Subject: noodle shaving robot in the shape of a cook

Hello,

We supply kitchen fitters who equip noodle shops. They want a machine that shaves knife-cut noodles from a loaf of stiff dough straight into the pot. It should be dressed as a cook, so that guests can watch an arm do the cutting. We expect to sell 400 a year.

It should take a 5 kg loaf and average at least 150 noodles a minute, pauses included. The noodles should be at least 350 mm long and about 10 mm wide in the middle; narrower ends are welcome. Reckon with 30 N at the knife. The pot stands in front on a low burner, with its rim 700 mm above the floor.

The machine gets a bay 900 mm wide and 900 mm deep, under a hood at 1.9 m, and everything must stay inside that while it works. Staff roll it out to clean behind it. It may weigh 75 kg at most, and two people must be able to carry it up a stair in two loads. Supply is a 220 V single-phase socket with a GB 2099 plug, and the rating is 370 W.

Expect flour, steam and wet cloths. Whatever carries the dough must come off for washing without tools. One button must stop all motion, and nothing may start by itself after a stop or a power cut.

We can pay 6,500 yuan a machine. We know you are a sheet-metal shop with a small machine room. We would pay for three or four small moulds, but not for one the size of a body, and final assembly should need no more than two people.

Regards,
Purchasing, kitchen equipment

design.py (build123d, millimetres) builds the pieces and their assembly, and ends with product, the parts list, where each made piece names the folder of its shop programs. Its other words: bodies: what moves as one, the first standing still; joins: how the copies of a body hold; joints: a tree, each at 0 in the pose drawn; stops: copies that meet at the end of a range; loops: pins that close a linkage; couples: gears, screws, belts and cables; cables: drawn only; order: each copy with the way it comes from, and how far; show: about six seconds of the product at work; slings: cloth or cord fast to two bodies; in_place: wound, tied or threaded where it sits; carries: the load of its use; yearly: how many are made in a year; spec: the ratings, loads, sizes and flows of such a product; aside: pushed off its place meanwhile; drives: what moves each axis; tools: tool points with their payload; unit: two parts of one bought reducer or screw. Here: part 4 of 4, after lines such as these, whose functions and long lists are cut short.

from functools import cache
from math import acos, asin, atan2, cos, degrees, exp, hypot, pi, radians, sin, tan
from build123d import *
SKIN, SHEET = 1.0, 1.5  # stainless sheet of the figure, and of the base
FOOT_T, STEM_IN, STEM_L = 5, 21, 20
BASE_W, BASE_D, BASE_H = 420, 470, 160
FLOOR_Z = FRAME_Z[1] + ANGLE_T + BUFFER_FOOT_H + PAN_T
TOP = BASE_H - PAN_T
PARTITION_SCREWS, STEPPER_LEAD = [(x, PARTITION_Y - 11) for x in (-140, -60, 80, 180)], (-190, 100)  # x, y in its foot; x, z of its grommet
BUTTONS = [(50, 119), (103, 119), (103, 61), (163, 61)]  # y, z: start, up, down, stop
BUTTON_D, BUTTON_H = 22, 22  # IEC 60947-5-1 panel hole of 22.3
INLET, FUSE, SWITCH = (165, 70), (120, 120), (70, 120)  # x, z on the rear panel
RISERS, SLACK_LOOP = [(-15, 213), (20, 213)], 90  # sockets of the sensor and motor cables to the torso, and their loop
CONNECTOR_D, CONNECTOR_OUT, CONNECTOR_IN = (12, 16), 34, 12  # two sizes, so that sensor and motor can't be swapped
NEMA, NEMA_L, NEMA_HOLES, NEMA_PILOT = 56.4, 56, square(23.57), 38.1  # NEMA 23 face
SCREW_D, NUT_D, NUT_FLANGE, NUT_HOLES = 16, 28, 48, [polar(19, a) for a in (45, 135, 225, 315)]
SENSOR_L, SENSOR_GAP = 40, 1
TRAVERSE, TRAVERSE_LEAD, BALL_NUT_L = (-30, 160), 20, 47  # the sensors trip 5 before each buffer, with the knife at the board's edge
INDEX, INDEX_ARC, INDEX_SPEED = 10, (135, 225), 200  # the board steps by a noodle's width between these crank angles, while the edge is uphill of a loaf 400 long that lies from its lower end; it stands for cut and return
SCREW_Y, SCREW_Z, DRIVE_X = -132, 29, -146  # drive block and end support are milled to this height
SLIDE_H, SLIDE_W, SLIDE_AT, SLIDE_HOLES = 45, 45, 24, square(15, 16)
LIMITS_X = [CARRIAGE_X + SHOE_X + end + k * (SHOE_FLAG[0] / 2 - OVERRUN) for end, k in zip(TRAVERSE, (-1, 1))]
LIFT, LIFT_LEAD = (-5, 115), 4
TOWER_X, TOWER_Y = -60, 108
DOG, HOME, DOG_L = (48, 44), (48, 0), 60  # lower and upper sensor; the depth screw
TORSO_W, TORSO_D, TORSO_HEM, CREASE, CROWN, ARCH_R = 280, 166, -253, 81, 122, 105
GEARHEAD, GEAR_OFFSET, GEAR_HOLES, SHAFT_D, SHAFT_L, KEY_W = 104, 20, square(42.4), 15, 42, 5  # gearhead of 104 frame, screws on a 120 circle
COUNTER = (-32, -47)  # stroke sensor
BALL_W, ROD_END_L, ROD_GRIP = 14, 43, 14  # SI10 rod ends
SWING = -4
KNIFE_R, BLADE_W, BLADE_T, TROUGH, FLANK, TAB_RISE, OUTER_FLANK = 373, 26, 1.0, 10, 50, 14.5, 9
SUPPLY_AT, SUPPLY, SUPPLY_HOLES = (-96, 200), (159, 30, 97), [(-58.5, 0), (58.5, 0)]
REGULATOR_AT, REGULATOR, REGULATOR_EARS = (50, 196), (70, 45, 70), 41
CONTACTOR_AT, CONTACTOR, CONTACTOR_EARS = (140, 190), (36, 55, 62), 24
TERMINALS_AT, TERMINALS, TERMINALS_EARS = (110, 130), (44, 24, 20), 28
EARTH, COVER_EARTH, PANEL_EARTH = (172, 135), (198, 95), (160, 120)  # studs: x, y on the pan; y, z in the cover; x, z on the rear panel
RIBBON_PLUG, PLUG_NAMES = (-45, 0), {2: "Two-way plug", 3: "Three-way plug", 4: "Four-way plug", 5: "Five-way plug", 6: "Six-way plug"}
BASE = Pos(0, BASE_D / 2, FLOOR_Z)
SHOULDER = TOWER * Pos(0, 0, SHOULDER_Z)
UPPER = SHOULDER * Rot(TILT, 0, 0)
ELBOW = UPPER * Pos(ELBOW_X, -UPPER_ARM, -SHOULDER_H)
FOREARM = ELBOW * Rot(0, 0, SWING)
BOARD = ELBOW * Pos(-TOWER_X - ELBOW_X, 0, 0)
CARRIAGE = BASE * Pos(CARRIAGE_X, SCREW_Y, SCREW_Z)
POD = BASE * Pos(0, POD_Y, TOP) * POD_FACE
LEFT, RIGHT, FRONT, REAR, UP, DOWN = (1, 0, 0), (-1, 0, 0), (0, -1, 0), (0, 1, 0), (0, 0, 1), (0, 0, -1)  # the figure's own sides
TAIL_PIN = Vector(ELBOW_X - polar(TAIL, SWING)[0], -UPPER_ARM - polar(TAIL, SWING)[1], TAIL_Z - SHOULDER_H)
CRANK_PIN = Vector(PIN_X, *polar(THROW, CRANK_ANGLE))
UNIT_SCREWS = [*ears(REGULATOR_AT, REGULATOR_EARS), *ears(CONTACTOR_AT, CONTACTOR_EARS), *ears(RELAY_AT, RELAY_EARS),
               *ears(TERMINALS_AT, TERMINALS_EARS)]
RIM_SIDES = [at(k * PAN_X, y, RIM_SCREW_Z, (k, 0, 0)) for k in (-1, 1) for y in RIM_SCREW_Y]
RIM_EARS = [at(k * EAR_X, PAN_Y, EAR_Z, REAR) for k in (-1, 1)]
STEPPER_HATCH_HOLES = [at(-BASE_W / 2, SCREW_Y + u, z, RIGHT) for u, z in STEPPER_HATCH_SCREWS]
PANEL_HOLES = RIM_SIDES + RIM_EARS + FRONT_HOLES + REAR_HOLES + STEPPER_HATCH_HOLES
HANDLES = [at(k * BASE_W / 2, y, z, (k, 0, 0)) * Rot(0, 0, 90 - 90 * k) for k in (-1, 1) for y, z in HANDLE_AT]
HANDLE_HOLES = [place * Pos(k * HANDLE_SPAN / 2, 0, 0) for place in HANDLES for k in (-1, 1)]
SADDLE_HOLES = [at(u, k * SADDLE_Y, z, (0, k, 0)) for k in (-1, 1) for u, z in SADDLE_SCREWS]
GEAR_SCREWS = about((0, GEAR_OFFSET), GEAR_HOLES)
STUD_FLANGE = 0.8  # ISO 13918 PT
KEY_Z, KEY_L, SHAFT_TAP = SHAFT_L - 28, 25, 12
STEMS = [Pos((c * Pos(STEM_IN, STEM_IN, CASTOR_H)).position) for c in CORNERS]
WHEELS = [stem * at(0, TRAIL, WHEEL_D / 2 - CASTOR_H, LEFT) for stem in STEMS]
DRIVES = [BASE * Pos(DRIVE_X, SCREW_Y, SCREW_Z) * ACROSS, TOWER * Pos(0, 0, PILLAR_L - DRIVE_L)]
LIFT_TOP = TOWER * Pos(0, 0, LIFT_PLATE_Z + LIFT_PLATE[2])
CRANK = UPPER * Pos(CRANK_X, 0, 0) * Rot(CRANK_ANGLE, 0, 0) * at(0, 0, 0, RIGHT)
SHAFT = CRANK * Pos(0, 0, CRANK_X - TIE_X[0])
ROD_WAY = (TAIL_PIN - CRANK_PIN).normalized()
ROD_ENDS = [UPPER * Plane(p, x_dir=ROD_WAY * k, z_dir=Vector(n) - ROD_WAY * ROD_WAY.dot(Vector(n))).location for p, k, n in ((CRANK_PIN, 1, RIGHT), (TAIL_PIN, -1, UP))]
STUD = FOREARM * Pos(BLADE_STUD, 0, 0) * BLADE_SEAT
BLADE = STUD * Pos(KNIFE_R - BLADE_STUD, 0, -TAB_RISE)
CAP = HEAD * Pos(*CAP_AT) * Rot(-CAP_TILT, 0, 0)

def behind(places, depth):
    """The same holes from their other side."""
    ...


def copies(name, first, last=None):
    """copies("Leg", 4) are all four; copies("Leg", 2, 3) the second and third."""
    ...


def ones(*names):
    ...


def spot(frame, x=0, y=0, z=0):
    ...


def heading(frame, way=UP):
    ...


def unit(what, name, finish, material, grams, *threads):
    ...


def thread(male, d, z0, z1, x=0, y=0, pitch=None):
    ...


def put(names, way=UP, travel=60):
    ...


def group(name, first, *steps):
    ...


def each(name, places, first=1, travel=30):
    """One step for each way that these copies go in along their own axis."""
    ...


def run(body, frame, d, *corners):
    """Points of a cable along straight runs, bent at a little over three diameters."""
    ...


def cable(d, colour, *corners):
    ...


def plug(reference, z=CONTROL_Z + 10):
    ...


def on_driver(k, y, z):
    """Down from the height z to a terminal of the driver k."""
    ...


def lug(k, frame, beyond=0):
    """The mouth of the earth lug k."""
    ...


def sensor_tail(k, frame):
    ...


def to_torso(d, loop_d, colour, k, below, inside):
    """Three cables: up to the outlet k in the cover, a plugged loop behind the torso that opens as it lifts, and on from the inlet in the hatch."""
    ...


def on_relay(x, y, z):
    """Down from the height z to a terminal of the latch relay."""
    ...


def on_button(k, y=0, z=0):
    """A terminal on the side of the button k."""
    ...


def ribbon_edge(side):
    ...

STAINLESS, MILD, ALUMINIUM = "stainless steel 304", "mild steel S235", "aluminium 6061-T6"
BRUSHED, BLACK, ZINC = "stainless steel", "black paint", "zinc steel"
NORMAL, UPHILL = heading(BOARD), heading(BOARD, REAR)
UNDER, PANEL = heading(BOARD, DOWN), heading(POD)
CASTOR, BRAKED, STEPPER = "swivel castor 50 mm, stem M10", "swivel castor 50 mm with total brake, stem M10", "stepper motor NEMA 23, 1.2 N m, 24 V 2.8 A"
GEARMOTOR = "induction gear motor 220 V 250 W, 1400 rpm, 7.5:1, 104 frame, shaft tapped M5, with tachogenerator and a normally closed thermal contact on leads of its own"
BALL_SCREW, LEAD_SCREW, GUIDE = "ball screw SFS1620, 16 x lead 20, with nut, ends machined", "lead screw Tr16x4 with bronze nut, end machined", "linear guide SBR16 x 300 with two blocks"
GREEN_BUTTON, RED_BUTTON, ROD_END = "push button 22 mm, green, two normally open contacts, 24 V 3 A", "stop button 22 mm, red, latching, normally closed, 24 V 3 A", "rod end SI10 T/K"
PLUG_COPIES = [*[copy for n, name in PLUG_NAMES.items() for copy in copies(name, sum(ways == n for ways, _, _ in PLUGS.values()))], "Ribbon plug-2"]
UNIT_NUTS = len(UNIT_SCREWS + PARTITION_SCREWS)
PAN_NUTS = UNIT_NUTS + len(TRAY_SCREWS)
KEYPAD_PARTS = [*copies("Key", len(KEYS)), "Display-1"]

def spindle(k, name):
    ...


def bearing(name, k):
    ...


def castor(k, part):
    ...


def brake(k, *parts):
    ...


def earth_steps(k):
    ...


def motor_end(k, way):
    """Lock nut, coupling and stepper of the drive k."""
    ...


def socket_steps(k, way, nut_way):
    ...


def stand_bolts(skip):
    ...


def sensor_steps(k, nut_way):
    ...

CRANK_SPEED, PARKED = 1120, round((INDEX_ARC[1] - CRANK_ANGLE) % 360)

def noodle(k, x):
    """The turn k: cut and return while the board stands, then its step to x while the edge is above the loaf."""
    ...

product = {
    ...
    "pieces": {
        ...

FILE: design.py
        **unit("panel nut M22x1", "Button nut", "chrome", "brass", 8, thread(False, BUTTON_D, 0, 4, pitch=1)),
        **unit(CASTOR, "Castor stem", BLACK, "steel", 45, thread(True, 10, 0, STEM_L)), **unit(BRAKED, "Braked castor stem", BLACK, "steel", 45, thread(True, 10, 0, STEM_L)),
        **unit(CASTOR, "Castor fork", BLACK, "steel", 85), **unit(BRAKED, "Braked castor fork", BLACK, "steel", 110),
        **unit(CASTOR, "Castor wheel", "black plastic", "PA6", 35), **unit(BRAKED, "Braked castor wheel", "black plastic", "PA6", 35),
        **unit("rubber foot 20 x 17 with stud M6", "Rubber foot", "black rubber", "rubber", 12, thread(True, 6, 0, 12)),
        **unit("drop handle 72, stainless", "Handle", BRUSHED, "stainless steel", 45),
        **unit(GREEN_BUTTON, "Button", "chrome", "brass", 35, thread(True, BUTTON_D, 0, -16, pitch=1)), **unit(GREEN_BUTTON, "Button cap", "#1f8a68 plastic", "PC", 3),
        **unit(RED_BUTTON, "Stop button", "chrome", "brass", 35, thread(True, BUTTON_D, 0, -16, pitch=1)), **unit(RED_BUTTON, "Stop button cap", "#c8202a plastic", "PC", 3),
        **unit("fuse holder 5 x 20 with fuse 250 V T4A", "Fuse holder", "black plastic", "bakelite", 8, thread(True, 12, 0, -10, pitch=1)),
        **unit("mains plug GB 2099, earthed, 250 V 10 A", "Mains plug", "black plastic", "PVC", 40),
        **unit("tactile key switch 6 x 6 x 11, 12 V 50 mA", "Key", "black plastic", "ABS", 1),
        **unit("LCD module 128 x 64, SPI, 5 V 0.2 W", "Display", "#8d948c plastic", "glass", 22),
        **unit("IDC connector 2 x 7, keyed, header and plug", "Ribbon plug", "black plastic", "PBT-GF30", 4),
        **{k: v for n, name in PLUG_NAMES.items() for k, v in unit(f"JST XH connector, {n} ways, header and plug", name, "white plastic", "PA6", 1).items()},
        **unit("stepper driver DM542, 24 V 4.2 A, with plug-in terminals", "Stepper driver", "black plastic", "aluminium", 280),
        **unit("motor speed controller 220 V 250 W, closed loop, with tachogenerator input, run capacitor and opto-isolated inputs", "Speed controller", "grey plastic", "ABS V0", 350),
        **unit("contactor, two poles 250 V 20 A, coil 24 V 2 W with protective separation", "Contactor", "white plastic", "PA6 V0", 160),
        **unit("power relay on its socket, two poles 24 V 10 A, coil 24 V 1 W", "Latch relay", "grey plastic", "PC V0", 80),
        **unit("shrouded terminal block, four ways, 250 V 15 A", "Terminal block", "black plastic", "PA6 V0", 30),
        **unit("power supply LRS-150-24, 220 V to 24 V 6.5 A", "Power supply", "aluminium", "aluminium", 480, *[thread(False, 3, 0, 5, x, y) for x, y in SUPPLY_HOLES]),
        **unit("ring terminal M5", "Earth lug", "brass", "brass", 1), **unit("weld stud ISO 13918 PT M5x10", "Earth stud", BRUSHED, STAINLESS, 2, thread(True, 5, STUD_FLANGE, 10)),
        **unit("spacer 8 x 5.3 x 7, stainless", "Hand bush", BRUSHED, STAINLESS, 2),
        **unit(STEPPER, "Stepper motor", BLACK, "steel", 680), **unit(STEPPER, "Stepper shaft", "steel", "steel", 24),
        **unit("clamp coupling 25 x 30, bores 8", "Coupling", "aluminium", "aluminium", 35),
        **unit(BALL_SCREW, "Ball screw", "steel", "steel", 440, thread(True, 10, 39, 47, pitch=1)), **unit(BALL_SCREW, "Ball nut", "steel", "steel", 220),
        **unit(LEAD_SCREW, "Lead screw", "steel", "steel", 350, thread(True, 10, 39, 47, pitch=1)),
        **unit(LEAD_SCREW, "Lead nut", "bronze", "bronze", 220, *[thread(False, 5, 0, -12, u, v) for u, v in NUT_HOLES]),
        **unit(GUIDE, "Rail", "steel", "steel", 750),
        **unit(GUIDE, "Rail block", "aluminium", "aluminium", 150, *[thread(False, 5, SLIDE_H, SLIDE_H - 12.5, u, v) for u, v in SLIDE_HOLES]),
        **unit("linear ball bushing LMK20LUU", "Lift bushing", "steel", "steel", 260),
        **unit("polyurethane buffer ring 28 x 19.5 x 13", "Buffer", "black rubber", "TPU", 5),
        **unit("self-adhesive EPDM foam strip 8 x 3", "Panel gasket", "black rubber", "foam", 3), **unit("self-adhesive EPDM foam strip 8 x 3", "Partition gasket", "black rubber", "foam", 2),
        **unit("push-in grommet 32, bore 25", "Ribbon grommet", "black rubber", "rubber", 6),
        **unit("push-in grommet 14, bore 8", "Grommet", "black rubber", "rubber", 2),
        **unit("inductive proximity switch M8, range 4 mm, NPN, 24 V 10 mA", "Proximity sensor", "chrome", "brass", 15, thread(True, 8, 0, -SENSOR_L, pitch=1)),
        **unit("star knob 38, M8", "Star knob", "black plastic", "bakelite", 28, thread(False, 8, 0, 18)),
        **unit(GEARMOTOR, "Knife motor", "#4a5560 paint", "aluminium", 6400, *[thread(False, 8, 0, -16, u, v) for u, v in GEAR_SCREWS]),
        **unit(GEARMOTOR, "Knife motor shaft", "steel", "steel", 155, thread(False, 5, SHAFT_L, SHAFT_L - SHAFT_TAP)),
        **unit("parallel key DIN 6885 B 5x5x25", "Shaft key", "steel", "steel", 5),
        **unit(ROD_END, "Rod end", ZINC, "steel", 58, {"male": False, "d": 10, "pitch": 1.5, "from": [ROD_END_L, 0, 0], "to": [ROD_END_L - 20, 0, 0]}),
        **unit(ROD_END, "Rod ball", "chrome", "steel", 18),
        **unit("mannequin head, PVC on foam", "Head", "#f0cdbb plastic", "foam", 600),
        **unit("cook's cap", "Cap", "white cloth", "fabric", 45), **unit("cook's cap", "Cap piping", "#d3141e cloth", "fabric", 3),
        **unit("oversleeve with elastic hems", "Sleeve", "#d3141e cloth", "fabric", 35),
    },
    "bodies": {
        "base": ["Floor pan-1"],
        **{f"{part} {k}": [castor(k, part)] for k in range(1, 5) for part in ("fork", "wheel")},
        "traverse screw": [*spindle(1, "Ball screw"), "End bearing inner-1"],
        "lift screw": spindle(2, "Lead screw"),
        "carriage": [
            *ones("Ball nut", "Nut upright", "Stop upright", "Screw upright", "Bar upright", "Saddle", "Bridge", "Slot film", "Film collar", "Inner cheek", "Outer cheek", "Holder plate", "Dough board", "Star knob"),
            *copies("Ball nut screw", 4), *copies("Rail block", 4), *copies("Shoe", 2), *copies("Shoe screw", 16), *copies("Fin", 2), *copies("Saddle screw, thread lock", 4), *copies("Film screw, thread lock", 6),
            *copies("Holder bar", 2), *copies("Bar screw, thread lock", 2), *copies("Dough board screw", 6)],
        "torso": [
            *ones("Lift plate", "Lead nut", "Depth screw", "Depth screw nut", "Motor plate", "Frame cheek", "Knife motor", "Torso wrap", "Torso left side", "Torso right side",
                  "Torso hatch", "Left arm rim", "Left arm face", "Left ribbon", "Right ribbon", "Trim medal", "Neck ring", "Head", "Cap", "Cap piping", "Arm inner cover",
                  "Arm rim", "Arm outer cover", "Shoulder plate", "Arm beam", "Elbow plate", "Elbow block", "Elbow cap", "Outer spacer", "Sleeve", "Shoulder hub", "Crank bearing outer"),
            *copies("Lead nut screw", 4), *copies("Lift bushing", 4), *copies("Bushing screw", 16), *copies("Frame tie", 2), *copies("Motor screw, thread lock", 4),
            *copies("Torso nut", 6), *copies("Torso screw, thread lock", 8), *copies("Trim stripe", 2), *copies("Neck screw", 2), *copies("Shoulder screw, thread lock", 4), *copies("Arm standoff", 2),
            *copies("Inner cover screw, thread lock", 2), *copies("Outer cover screw, thread lock", 2), *copies("Elbow screw, thread lock", 4), *copies("Elbow bearing outer", 2),
            *[f"{name} {part}" for name in ("Sensor", "Motor") for part in ("inlet-1", "connector nut-2")],
            "Proximity sensor-5", "Sensor nut-5", *[copy for part in ("stud", "lug", "nut") for copy in copies(f"Earth {part}", 4, 5)]],
        "crank": ones("Knife motor shaft", "Shaft key", "Crank", "Crank bearing inner", "Crank end screw, thread lock", "Crank flag", "Crank spacer", "Crank pin, thread lock", "Rod ball"),
        "rod": ["Link rod-1", *copies("Rod end", 2), *copies("Rod nut", 2)],
        "forearm": [
            *ones("Pivot shaft", "Inner spacer", "Pivot washer", "Pivot screw, thread lock", "Knife lever", "Tail spacer", "Tail pin", "Tail nut", "Hand", "Hand bush", "Hand washer", "Hand screw, thread lock",
                  "Knife holder", "Holder bolt, thread lock", "Blade", "Blade stud, thread lock", "Blade nut"),
            *copies("Elbow bearing inner", 2), *copies("Lever screw, thread lock", 4)],
        "rod ball": ["Rod ball-2"],
    },
    "joins": [
        # MIG welds: stand, floor pan, torso frame, upper arm
        *[["Floor pan-1", rib, "weld"] for rib in copies("Pan rib", 2)],
        *[[f"Leg-{k}", f"Foot plate-{k}", "weld"] for k in range(1, 5)],
        *[[f"Side rail-{a + k}", f"End rail-{b + k}", "weld"] for k in (0, 2) for a in (1, 2) for b in (1, 2)],
        *[[plate, other, "weld"] for plate in ones("Motor plate", "Frame cheek") for other in ("Lift plate-1", *copies("Frame tie", 2))],
        *[["Arm beam-1", plate, "weld"] for plate in ones("Shoulder plate", "Elbow plate")],
        # TIG welds: cover, carriage, holder, shells, panel hooks
        *[["Base cover-1", part, "weld"] for part in (*ones("Pedestal half", "Pedestal back", "Pod", "Drip rail"), *copies("Slot rim", 2), *copies("Pod end", 2), *copies("End frame", 2))],
        ["Pedestal half-1", "Pedestal back-1", "weld"], ["Rear panel-1", "Vent hood-1", "weld"], *[["Pod-1", end, "weld"] for end in copies("Pod end", 2)],
        *[[upright, other, "weld"] for upright in ones("Nut upright", "Stop upright") for other in (*copies("Shoe", 2), *copies("Fin", 2))],
        *[[upright, other, "weld"] for upright in ones("Screw upright", "Bar upright") for other in ones("Bridge", "Saddle")], ["Bridge-1", "Saddle-1", "weld"],
        *[["Holder plate-1", cheek, "weld"] for cheek in ones("Inner cheek", "Outer cheek")],
        *[[*ones(a, b), "weld"] for a, b in (("Torso wrap", "Torso left side"), ("Torso left side", "Left arm rim"), ("Left arm rim", "Left arm face"), ("Arm rim", "Arm outer cover"))],
        *[["Front panel-1", hook, "weld"] for hook in copies("Panel hook", 2)],
        # Stud welds
        *[[part, f"Earth stud-{k}", "weld"] for k, part in enumerate((*ones("Floor pan", "Base cover", "Rear panel"), "Frame tie-2", "Torso wrap-1"), 1)],
        # Self-clinching nuts and standoffs
        *[["Floor pan-1", n, "press"] for n in (*copies("Pan nut", PAN_NUTS), *copies("Rail nut", 8), *copies("Rim nut", 6))],
        *[[f"{sheet}-1", n, "press"] for sheet, name in (("Pod", "Pod nut"), ("Pedestal back", "Pedestal nut"), ("Driver tray", "Driver nut"), ("Control tray", "Board standoff")) for n in copies(name, 4)],
        *[["Base cover-1", n, "press"] for n in copies("Cover nut", 12)],
        *[["End frame-1", n, "press"] for n in copies("Frame nut", 2)], *[["End frame-2", n, "press"] for n in copies("Frame nut", 3, 6)],
        *[["Torso wrap-1", n, "press"] for n in copies("Torso nut", 4)], *[["Torso right side-1", n, "press"] for n in copies("Torso nut", 5, 6)],
        # Rubber and foam, stretched over or pushed in
        *[[f"Post-{p}", f"Buffer-{b}", "press"] for p, b in ((1, 2), (3, 3), (1, 4), (3, 5))],
        ["Top plate-1", "Grommet-1", "press"], ["Partition-1", "Grommet-2", "press"], ["Base cover-1", "Ribbon grommet-1", "press"], ["Neck ring-1", "Head-1", "press"], ["Hand-1", "Hand bush-1", "press"],
        ["Ball screw-1", "End bearing inner-1", "press"],  # a k6 journal, drawn at its nominal size; shoulder and seat trap the bearing
        ["Crank-1", "Crank bearing inner-1", "press"],  # likewise
        ["Shoulder hub-1", "Crank bearing outer-1", "glue"],  # retaining compound of medium strength
        *[[f"Coupling-{k}", shaft, "clamp"] for k, screw_name in ((1, "Ball screw-1"), (2, "Lead screw-1")) for shaft in (screw_name, f"Stepper shaft-{k}")],
        ["Rear panel-1", "Mains switch-1", "snap"],
        *[["Torso wrap-1", film, "glue"] for film in (*copies("Trim stripe", 2), *ones("Left ribbon", "Right ribbon", "Trim medal"))],
        *[[f"End frame-{k}", f"Panel gasket-{k}", "glue"] for k in (1, 2)], ["Partition-1", "Partition gasket-1", "glue"],
        ["Pod-1", "Keypad gasket-1", "glue"], ["Keypad bezel-1", "Keypad membrane-1", "glue"],
        ["Keypad bezel-1", "Display window-1", "glue"], ["Bearing cap-1", "Buffer-1", "glue"], *[["End support-1", b, "glue"] for b in copies("Bumper", 2)],
        *[["Keypad board-1", part, "solder"] for part in (*KEYPAD_PARTS, "Ribbon plug-1")], *[["Control board-1", part, "solder"] for part in PLUG_COPIES],
        ["Cap-1", "Head-1", "rests"],  # its band also hugs the head
        ["Sleeve-1", "Arm rim-1", "press"], ["Sleeve-1", "Hand-1", "press"],  # the grip of its elastic hems
        *[[f"Rubber foot-{k}", f"End rail-{r}", "rests"] for k, r in ((1, 4), (2, 4), (3, 3), (4, 3))],
    ],
    "joints": [
        {"name": "traverse", "type": "slide", "on": "base", "moves": "carriage", "at": spot(CARRIAGE), "axis": LEFT, "range": TRAVERSE},
        {"name": "lift", "type": "slide", "on": "base", "moves": "torso", "at": spot(LIFT_TOP), "axis": UP, "range": LIFT},
        {"name": "crank", "type": "hinge", "on": "torso", "moves": "crank", "at": spot(SHAFT), "axis": LEFT},
        {"name": "elbow", "type": "hinge", "on": "torso", "moves": "forearm", "at": spot(ELBOW), "axis": NORMAL, "range": [-45 - SWING, 44 - SWING]},
        {"name": "rod swing", "type": "hinge", "on": "forearm", "moves": "rod ball", "at": spot(UPPER, *TAIL_PIN), "axis": NORMAL, "range": [-51, 44]},
        {"name": "rod nod", "type": "hinge", "on": "rod ball", "moves": "rod", "at": spot(UPPER, *TAIL_PIN), "axis": heading(ROD_ENDS[1], REAR), "range": [-12, 12]},
        {"name": "traverse screw", "type": "hinge", "on": "base", "moves": "traverse screw", "at": spot(DRIVES[0]), "axis": LEFT},
        {"name": "lift screw", "type": "hinge", "on": "base", "moves": "lift screw", "at": spot(DRIVES[1]), "axis": UP},
        *[{"name": f"swivel {k}", "type": "hinge", "on": "base", "moves": f"fork {k}", "at": spot(place), "axis": UP, **brake(k, "stem", "fork")} for k, place in enumerate(STEMS, 1)],
        *[{"name": f"wheel {k}", "type": "hinge", "on": f"fork {k}", "moves": f"wheel {k}", "at": spot(place), "axis": LEFT, **brake(k, "fork", "wheel")} for k, place in enumerate(WHEELS, 1)],
    ],
    "loops": [{"between": ["rod", "crank"], "type": "ball", "at": spot(UPPER, *CRANK_PIN), "axis": LEFT}],
    "couples": [
        {"follows": "traverse screw", "drive": "traverse", "ratio": -360 / TRAVERSE_LEAD, "between": ["Ball screw-1", "Ball nut-1"], "unit": True},
        {"follows": "lift screw", "drive": "lift", "ratio": -360 / LIFT_LEAD, "between": ["Lead screw-1", "Lead nut-1"], "unit": True}],
    "stops": [
        {"joint": "traverse", "at": TRAVERSE[0], "between": ["Ball nut-1", "Buffer-1"]}, {"joint": "traverse", "at": TRAVERSE[1], "between": ["Stop upright-1", "Bumper-1"]},
        {"joint": "lift", "at": LIFT[0], "between": ["Lift bushing-1", "Buffer-2"]}, {"joint": "lift", "at": LIFT[1], "between": ["Lift bushing-1", "Buffer-4"]}],
    "slings": [["Sleeve-1", "torso", "forearm"]],
    "drives": [
        {"joint": "crank", "by": ones("Knife motor", "Knife motor shaft"), "rated": 10, "peak": 14, "speed": CRANK_SPEED},
        # A step of 10 in 0.08 s asks 0.45 N m of the stepper, which gives 0.6 at 600 rpm
        {"joint": "traverse", "by": ones("Stepper motor", "Stepper shaft"), "rated": 170, "peak": 330, "speed": INDEX_SPEED},
        {"joint": "lift", "by": ["Stepper motor-2", "Stepper shaft-2"], "rated": 450, "peak": 600, "speed": 15}],
    "tools": [{"on": "Blade-1", "at": spot(BLADE, 0, -BLADE_W / 2, BLADE_T), "payload_kg": 0.05}, {"on": "Dough board-1", "at": spot(BOARD, 50), "payload_kg": 5}],
    "carries": [{"on": ["Dough board-1"], "newtons": 50}],  # the loaf, which is pressed on the wetted board and sticks there
    # Rails and what they feed:
    #   220 V 2 A, mains: plug, gland, terminal block, T4A fuse and switch in the live core; earth to studs on floor pan, cover and rear panel,
    #     and in the motor cable to the knife motor and to studs on the torso's frame and shell.
    #     It feeds the 24 V supply, and by both poles of the contactor the speed controller, which drives the knife motor (250 W) and holds 150 to 187 strokes a minute by its tachogenerator.
    #     The motor's lead has eight cores: main, auxiliary and common winding, earth, two for the tachogenerator and two for the thermal contact.
    #     Its M16 connectors have socket contacts on the side that feeds: an outlet in the lid, an inlet in the torso's hatch.
    #     The run capacitor's voltage stands between the main and auxiliary cores: the connectors are rated 630 V, and the lead 300/500 V.
    #   24 V 6.5 A, LRS-150, its 0 V earthed (PELV): the control board (J1, 0.3 A, behind a 0.5 A resettable fuse),
    #     and by the latch relay's first pole both DM542 drivers (2.8 A a phase), each with a cable to its stepper.
    #   5 V 0.1 A, regulator on the control board: controller, step and direction lines (J2, J3), keypad and display (J12).
    #   Inputs: traverse ends (J4, J5), lift bottom and top (J6, J7), stroke sensor through the M12 connectors (J8), buttons (J9).
    #   Outputs: speed controller (J11), and the coils of contactor and latch relay (J10).
    #   Stop chain: J10.1 (24 V), the knife motor's thermal contact through both M16 connectors, red stop button,
    #     start button's second contact side by side with the relay's second pole, both coils, J10.4 and J10.5 (a return each, on one transistor).
    #     The stop button, a hot motor, a pulled motor plug or a power cut drops all three drives without software, and they stay off until start is pressed.
    #     J10.2 and J10.3 tell the controller of the stop and of the latch. A second without a stroke pulse is a jam: the controller then drops the coils too.
    #     There are no encoders, and no brakes yet: knife motor and lift need them, as the lift's screw locks itself by too little to trust above hands.
    #   A lead fits only where its pin-out is: 2 ways the 24 V inlet, 3 the sensors, 4 the 5 V opto inputs of drivers and speed controller, 5 the stop chain, 6 the buttons.
    #   Leads are plugged at drivers and control board, and their arches are the slack that lets both trays down.
    "cables": [
        cable(6, "black", (INLET[0], BASE_D / 2 + 70, 32 - FLOOR_Z), (INLET[0], BASE_D / 2 + 60, INLET[1]), (INLET[0], 130, INLET[1]), (123, 130, INLET[1]), (123, 130, TERMINALS[2])),
        cable(2.5, "brown", (116, 132, TERMINALS[2]), (116, 132, FUSE[1]), (FUSE[0], 170, FUSE[1]), (FUSE[0], 201, FUSE[1])),
        cable(2.5, "brown", (FUSE[0] - 5, 212, FUSE[1]), (95, 212, FUSE[1]), (90, 196, FUSE[1]), (SWITCH[0] + 3.5, 196, SWITCH[1]), (SWITCH[0] + 3.5, 218, SWITCH[1])),
        cable(2.5, "brown", (SWITCH[0] - 3.5, 218, SWITCH[1]), (SWITCH[0] - 3.5, 160, SWITCH[1]), (110, 132, SWITCH[1]), (110, 132, TERMINALS[2])),
        cable(2.5, "green", (127, 136, TERMINALS[2]), (127, 136, 36), (146, 145, 36), lug(0, BASE, 10), lug(0, BASE)),
        cable(2.5, "green", (127, 124, TERMINALS[2]), (127, 124, COVER_EARTH[1]), lug(1, BASE, 50), lug(1, BASE)),
        cable(2.5, "green", (120, 124, TERMINALS[2]), (120, 124, 84), (PANEL_EARTH[0], 150, 84), lug(2, BASE, 12), lug(2, BASE)),
        *[{"d": 2.5, "finish": "green rubber", "through": run("torso", SHOULDER, 2.5, (47, y, z), (x, y, z), lug(k, SHOULDER, back), lug(k, SHOULDER))}
          for k, x, y, z, back in ((3, 62, 15, -45, 26), (4, 90, -15, -40, 12))],
        cable(5, "black", (96, 132, TERMINALS[2]), (96, 132, 84), (75, 180, 84), (15, 207, 84), (SUPPLY_AT[0] + SUPPLY[0] / 2, 207, 84)),
        cable(5, "black", (103, 132, TERMINALS[2]), (103, 132, 92), (132, 186, 92), (132, 186, CONTACTOR[2])),
        cable(5, "black", (132, 197, CONTACTOR[2]), (132, 197, 98), (72, 197, 98), (72, 197, REGULATOR[2])),
        *to_torso(6, 8, "black", 1, [(42, 198, REGULATOR[2]), (42, 198, 100), (*RISERS[1], 125)], [(80, 40, -62), (80, 0, -50), (47, 0, -50)]),
        cable(3, "grey", (*RISERS[1], TOP - CONNECTOR_IN), (*RISERS[1], 110), (28, 200, 90), (28, 200, REGULATOR[2])),  # tachogenerator
        {"d": 3, "finish": "grey rubber", "through": run("torso", SHOULDER, 3, (80, TORSO_D / 2 + SKIN - CONNECTOR_IN, -62), (80, 52, -62), (118, 15, -30), (118, 0, -20), (118, 0, GEAR_OFFSET - 25))},
        cable(3, "red", plug("J10"), plug("J10", 134), (90, 200, 134), (RISERS[1][0] + 14, RISERS[1][1], 128), (*RISERS[1], TOP - CONNECTOR_IN)),  # thermal contact, out and back
        cable(3, "red", (*RISERS[1], TOP - CONNECTOR_IN), (*RISERS[1], 132), (60, 184, 126), (165, 178, 100), on_button(3, y=20, z=30), on_button(3, y=20), on_button(3, y=9)),
        cable(3, "red", (SUPPLY_AT[0] + SUPPLY[0] / 2, 206, 60), (-5, 206, 60), (-5, 178, 60), (-5, 178, 86), (90, 170, 86), plug("J1", 86), plug("J1")),
        cable(2.5, "green", (SUPPLY_AT[0] + SUPPLY[0] / 2, 207, 50), (4, 207, 50), (4, 207, 30), (SUPPLY_AT[0] + SUPPLY[0] / 2, 207, 30)),  # 0 V to the supply's earth terminal
        cable(4, "red", (SUPPLY_AT[0] + SUPPLY[0] / 2, 207, 74), (2, 207, 74), (2, 207, 104), (-2, 170, 104), *on_relay(-7, 7, 104)),
        cable(4, "red", *on_relay(-7, -7, 110)[::-1], (-108, 40, 110), (-110, 120, 110), *on_driver(0, 146, 110)),
        cable(4, "red", *on_relay(7, 7, 100)[::-1], (16, 110, 100), *on_driver(1, 140, 100)),
        cable(4, "black", *on_driver(0, 95, STEPPER_LEAD[1])[::-1], *[(STEPPER_LEAD[0], y, STEPPER_LEAD[1]) for y in (10, SCREW_Y)], (STEPPER_LEAD[0], SCREW_Y, SCREW_Z + NEMA / 2 + 6)),
        cable(4, "black", *on_driver(1, 125, 94)[::-1], (-22, 162, 94), (-22, 162, 26), (TOWER_X, 162, 26), (TOWER_X, TOWER_Y + NEMA / 2 + 6, 26)),
        cable(3, "grey", plug("J2"), plug("J2", 120), (72, 73, 120), *on_driver(0, 73, 120)),
        cable(3, "grey", plug("J3"), plug("J3", 114), *on_driver(1, 80, 114)),
        cable(3, "grey", plug("J4"), plug("J4", 76), (70, 24, 76), (LIMITS_X[0], 24, 76), (LIMITS_X[0], 24, 47.5), sensor_tail(0, BASE)),
        cable(3, "grey", plug("J5"), plug("J5", 84), (LIMITS_X[1], 34, 84), (LIMITS_X[1], 34, 47.5), sensor_tail(1, BASE)),
        cable(3, "grey", plug("J6"), plug("J6", 70), (90, 85, 100), (35, 130, 118), (TOWER_X + DOG[0], TOWER_Y + DOG[1], 118), sensor_tail(2, BASE)),

        cable(3, "grey", plug("J7"), plug("J7", 76), (TOWER_X + 85, TOWER_Y, 90), (TOWER_X + 85, TOWER_Y, 410), (TOWER_X + HOME[0], TOWER_Y, 410), sensor_tail(3, BASE)),
        *to_torso(3, 3, "grey", 0, [plug("J8"), plug("J8", 128), (80, 190, 128), (RISERS[0][0], 190, 128), (*RISERS[0], 128)],
                 [(45, 60, -62), (40, 40, -76), (-80, COUNTER[0], -76), (-100, *COUNTER), sensor_tail(4, SHOULDER)]),
        *[cable(3, "grey", plug("J9"), plug("J9", 80 + 4 * k), (150, y, 80 + 4 * k), (150, y, z), (BASE_W / 2 - 36, y, z)) for k, (y, z) in enumerate(BUTTONS[:3])],
        cable(3, "red", plug("J10"), plug("J10", 40), (150, 150, 40), (150, 156, BUTTONS[3][1]), (BASE_W / 2 - 36, *BUTTONS[3])),
        cable(3, "red", on_button(3, z=9), on_button(3, z=29), on_button(0, z=-29), on_button(0, z=-9)),
        cable(3, "red", on_button(0, y=-9), on_button(0, y=-52), *on_relay(7, -7, BUTTONS[0][1])),
        cable(3, "red", plug("J10"), plug("J10", 96), (70, 30, 96), *on_relay(0, 0, 96)),
        cable(3, "red", plug("J10"), plug("J10", 100), (152, 197, 100), (152, 197, CONTACTOR[2])),
        cable(3, "grey", plug("J11"), plug("J11", 86), (57, 192, 86), (57, 199, REGULATOR[2])),
        *[ribbon_edge(k * 7.6) for k in (-1, 1)],
    ],
    "order": [
        *[group(name, f"Side rail-{k + 1}", put(copies("End rail", k + 1, k + 2)), put(f"Side rail-{k + 2}")) for name, k in (("lower frame", 0), ("tray", 2))],
        *[group(f"leg {k}", f"Leg-{k}", put(f"Foot plate-{k}", DOWN), put([castor(k, part) for part in ("stem", "fork", "wheel")], DOWN), put(f"Castor nut-{k}")) for k in range(1, 5)],
        group("stand", "@lower frame", *[put(f"@leg {k}", (0, -1 if k > 2 else 1, 0)) for k in range(1, 5)], *stand_bolts(0), put("@tray"), *stand_bolts(8)),
        group("carriage", copies("Shoe", 2), put(ones("Nut upright", "Stop upright")), put("Fin-1", FRONT), put("Fin-2", REAR),
              put(ones("Ball screw", "Ball nut"), RIGHT, 300), put(bearing("End bearing", 1), LEFT)),
        group("saddle", "Bridge-1", put("Saddle-1"), put(ones("Screw upright", "Bar upright"))),
        group("partition", "Partition-1", put("Partition gasket-1", UP, 10), put("Grommet-2", FRONT, 12), *sensor_steps(1, REAR), *sensor_steps(2, REAR), put(copies("Sensor nut", 6, 7), FRONT)),
        group("traverse drive", "Drive block-1", *[put(bearing("Drive bearing", k), LEFT) for k in (1, 2)], put("Bearing cap-1", LEFT), put(copies("Cap screw", 4), LEFT), put("Buffer-1", LEFT)),
        group("end support", "End support-1", put(copies("Bumper", 2), RIGHT)),
        group("traverse", "@carriage", put("@traverse drive", RIGHT), *motor_end(1, RIGHT), put("@end support", LEFT)),
        group("lift drive", "Drive block-2", *[put(bearing("Drive bearing", k)) for k in (3, 4)], put("Deck-1"), put(copies("Lift drive screw", 4)),
              put(ones("Lead screw", "Lead nut")), *motor_end(2, DOWN), put(copies("Post", 4)), put(copies("Post screw", 4), DOWN), put(copies("Buffer", 2, 3), UP, 240), *sensor_steps(3, UP)),
        group("pan", "Floor pan-1", put(copies("Pan rib", 2), DOWN), put([*copies("Pan nut", UNIT_NUTS), *copies("Rail nut", 8)], DOWN, 10),
              put([*copies("Pan nut", UNIT_NUTS + 1, PAN_NUTS), "Earth stud-1"], UP, 15),
              *each("Rim nut", behind(RIM_SIDES + RIM_EARS, 0), travel=10), put(copies("Rubber foot", 4), DOWN), put(copies("Foot nut", 4))),
        group("control board", "Control board-1", put(PLUG_COPIES)),
        group("control tray", "Control tray-1", put(copies("Board standoff", 4), DOWN), put("@control board"), put(copies("Board screw", 4))),
        group("driver tray", "Driver tray-1", put(copies("Driver nut", 4), DOWN), put(copies("Stepper driver", 2)), put(copies("Driver screw", 4))),
        group("keypad board", "Keypad board-1", put(KEYPAD_PARTS, PANEL), put("Ribbon plug-1", heading(POD, DOWN))),
        group("keypad", "Keypad bezel-1", put("Display window-1", PANEL), put("@keypad board", heading(POD, DOWN)), put(copies("Keypad screw", 5), heading(POD, DOWN))),
        group("pedestal", "Pedestal back-1", put(copies("Pedestal nut", 4), FRONT, 10), put("Pedestal half-1", UP, 240)),
        group("front frame", "End frame-1", put(copies("Frame nut", 2), FRONT, 10)), group("rear frame", "End frame-2", put(copies("Frame nut", 3, 6), REAR, 10)),
        group("pod", "Pod-1", put(copies("Pod nut", 4), heading(POD, DOWN), 10), put("Pod end-1", FRONT), put("Pod end-2", REAR)),
        group("cover", "Base cover-1", *each("Cover nut", behind(HANDLE_HOLES + STEPPER_HATCH_HOLES, 0), travel=10), put("@front frame", FRONT), put("@rear frame", REAR),
              put("@pedestal"), put("@pod"), put(["Drip rail-1", *copies("Slot rim", 2)]), put("Earth stud-2", RIGHT, 15), *earth_steps(2),
              put("Ribbon grommet-1", UP, 12), put("Panel gasket-1", FRONT, 10), put("Panel gasket-2", REAR, 10),
              *each("Handle", HANDLES), *each("Handle screw", HANDLE_HOLES),
              *[put([f"Button-{k}", f"Button cap-{k}"], LEFT) for k in (1, 2, 3)], put(ones("Stop button", "Stop button cap"), LEFT), put(copies("Button nut", 4), RIGHT),
              *socket_steps(1, UP, DOWN), put("Keypad gasket-1", PANEL), put("@keypad", PANEL), put(copies("Bezel screw", 4), PANEL), put("Keypad membrane-1", PANEL)),
        group("front panel", "Front panel-1", put(copies("Panel hook", 2), REAR)),
        group("rear panel", "Rear panel-1", put("Vent hood-1", REAR), put("Earth stud-3", FRONT), *earth_steps(3),
              put(ones("Mains gland", "Fuse holder", "Mains switch"), REAR), put(ones("Mains gland nut", "Fuse nut"), FRONT)),
        group("torso frame", "Lift plate-1", put(ones("Motor plate", "Frame cheek")), put("Frame tie-1", FRONT), put("Frame tie-2", REAR),
              put("Earth stud-4", UP, 15), *earth_steps(4), put(copies("Lift bushing", 4), UP, 80), put(copies("Bushing screw", 16)), put("Depth screw nut-1", DOWN), put("Depth screw-1", DOWN)),
        group("knife motor", ones("Knife motor", "Knife motor shaft"), put("Shaft key-1", heading(CRANK, LEFT), 8)),
        group("crank", "Crank-1", put(bearing("Crank bearing", 1), LEFT)),
        group("top plate", "Top plate-1", put("Grommet-1"), *sensor_steps(4, UP)),
        group("right side", "Torso right side-1", put(copies("Torso nut", 5, 6), FRONT, 10)),
        group("upper arm", "Shoulder plate-1", put("Arm beam-1", RIGHT), put("Elbow plate-1", UNDER), put("Arm inner cover-1", LEFT), put(copies("Arm standoff", 2), RIGHT),
              put(copies("Inner cover screw, thread lock", 2), LEFT), put("Elbow block-1", NORMAL), put(bearing("Elbow bearing", 1), NORMAL), put(ones("Inner spacer", "Outer spacer"), NORMAL),
              put(bearing("Elbow bearing", 2), NORMAL), put("Elbow cap-1", NORMAL), put(copies("Elbow screw, thread lock", 4), NORMAL), put("Pivot shaft-1", NORMAL),
              put("Pivot washer-1", UNDER), put("Pivot screw, thread lock-1", UNDER), put("Knife lever-1", NORMAL), put(copies("Lever screw, thread lock", 4), NORMAL)),
        group("rod", "Link rod-1", *[put(names, heading(UPPER, tuple(ROD_WAY * way))) for k, way in ((1, -1), (2, 1)) for names in (f"Rod nut-{k}", [f"Rod end-{k}", f"Rod ball-{k}"])]),
        group("left arm", "Left arm rim-1", put("Left arm face-1", LEFT)),
        group("torso shell", "Torso wrap-1", put([*copies("Torso nut", 4), "Earth stud-5"], FRONT, 15), put("Torso left side-1", LEFT), put("@left arm", LEFT),
              *earth_steps(5), put("Neck ring-1"), put(copies("Neck screw", 2), DOWN)),
        group("hatch", "Torso hatch-1", *socket_steps(2, REAR, FRONT)),
        group("arm shell", "Arm rim-1", put("Arm outer cover-1", RIGHT)),
        group("board", "Holder plate-1", put(ones("Inner cheek", "Outer cheek"), UNDER), put("Dough board-1", NORMAL), put(copies("Dough board screw", 6), UNDER)),
        group("machine", "@pan", *[put([f"Rail-{k}", *copies("Rail block", 2 * k - 1, 2 * k)]) for k in (1, 2)],
              {**put(copies("Rail screw", 8)), "aside": {slide: [55, 0, 0] for slide in copies("Rail block", 4)}},
              put("@traverse", UP, 100), put(copies("Shoe screw", 16)), put(copies("Drive screw", 6), DOWN),
              put(copies("Ball nut screw", 4), RIGHT, 20),  # last, so that the nut finds its place on the screw
              {"put": ["@partition"], "path": [[0, 0, 22], [0, 8, 0], [0, 0, 160]]}, put(copies("Partition screw", 4)),
              put(ones("Speed controller", "Contactor", "Latch relay", "Terminal block", "Power supply"), UP, 100),
              put(copies("Unit screw", len(UNIT_SCREWS))), *earth_steps(1), put(copies("Supply screw", 2), DOWN),
              put("@driver tray", DOWN, 100), put("@control tray", DOWN), put(copies("Tray screw", 8), DOWN),  # the open pan is now wired from above
              put(copies("Pillar", 4)), put(copies("Pillar screw", 4), DOWN), put("@lift drive", UP, 140), put(copies("Deck screw", 4)),
              put("@cover", UP, 400), {"put": ["@front panel"], "path": [[0, 0, 8], [0, -60, 0]]}, put("@rear panel", REAR), put("Stepper hatch-1", RIGHT), *each("Panel screw", PANEL_HOLES),
              put("@torso frame", UP, 240), put(copies("Lead nut screw", 4)),  # the bushings' screws, the nut and the top plate are tightened in this order, on the posts
              put(copies("Buffer", 4, 5)), put("@top plate", UP, 240), put(copies("Top plate screw", 4)), put("Pedestal hatch-1", REAR), put(copies("Pedestal screw, thread lock", 4), REAR),
              put("@saddle"), *each("Saddle screw, thread lock", SADDLE_HOLES), put("Slot film-1", UP, 100), put("Film collar-1", UP, 100), put(copies("Film screw, thread lock", 6)),
              put(copies("Holder bar", 2), LEFT, 70), put(copies("Bar screw, thread lock", 2), RIGHT),
              {"put": ["@board"], "path": [heading(BOARD, (0, 26, 0)), heading(BOARD, (0, 0, 80))]}, put("Star knob-1", LEFT),
              put("Shoulder hub-1", RIGHT), put("@knife motor", LEFT, 80), put(copies("Motor screw, thread lock", 4), RIGHT),
              put("@right side", RIGHT), put("@upper arm", RIGHT), put(copies("Shoulder screw, thread lock", 4), RIGHT), *sensor_steps(5, RIGHT),
              put("@crank", RIGHT), put("Crank flag-1", RIGHT), put("Crank end screw, thread lock-1", RIGHT), put("Crank spacer-1", RIGHT), put("Tail spacer-1", UNDER, 20),
              put("@rod", RIGHT), put("Crank pin, thread lock-1", RIGHT), put("Tail pin-1", NORMAL), put("Tail nut-1", UNDER),
              put("@torso shell", LEFT, 300), put(copies("Torso screw, thread lock", 4), REAR), put("@hatch", REAR), put(copies("Torso screw, thread lock", 5, 8), REAR),
              put("@arm shell", RIGHT, 120), put(copies("Outer cover screw, thread lock", 2), RIGHT),
              put("Hand-1", heading(FOREARM, LEFT), 250), put("Hand bush-1", NORMAL), put("Hand washer-1", NORMAL), put("Hand screw, thread lock-1", NORMAL),
              {"put": ["Sleeve-1"], "in_place": "threaded"},  # the cloth is pulled on over the hand and round the elbow
              put("Knife holder-1", UNDER, 20), put("Holder bolt, thread lock-1", NORMAL), *[put(name, heading(STUD)) for name in ones("Blade stud, thread lock", "Blade", "Blade nut")],
              put([*copies("Trim stripe", 2)], (0, -0.5, 1), 20), put("Trim medal-1", FRONT, 20), put(ones("Left ribbon", "Right ribbon"), (0, -1, 1), 20),
              put("Head-1", UP, 100), put(ones("Cap", "Cap piping"), heading(CAP), 100)),
        {"put": ["@stand"]}, put("@machine"), put("Mains plug-1"),
    ],
    "show": [
        {"move": {"lift": 18, "traverse": -25, "crank": PARKED}, "seconds": 1.3},
        *[move for k in range(1, 11) for move in noodle(k, INDEX * k - 25)],
        {"move": {"lift": 14}, "seconds": 0.3},
        *[move for k in range(11, 16) for move in noodle(k, INDEX * (20 - k) - 25)]],
    "spec": {
        "grams": 68000,
        "volts": 220, "watts": 370,
        "work": [{"drive": "crank", "by": "motor", "out": "elbow", "travel": 87, "newtons": 30 * KNIFE_R, "rated": 10000}],
        "loads": [{"on": "Blade-1", "newtons": 30, "way": UPHILL}],
        "mates": [["Drive block-1", "NEMA 23"]]},
}
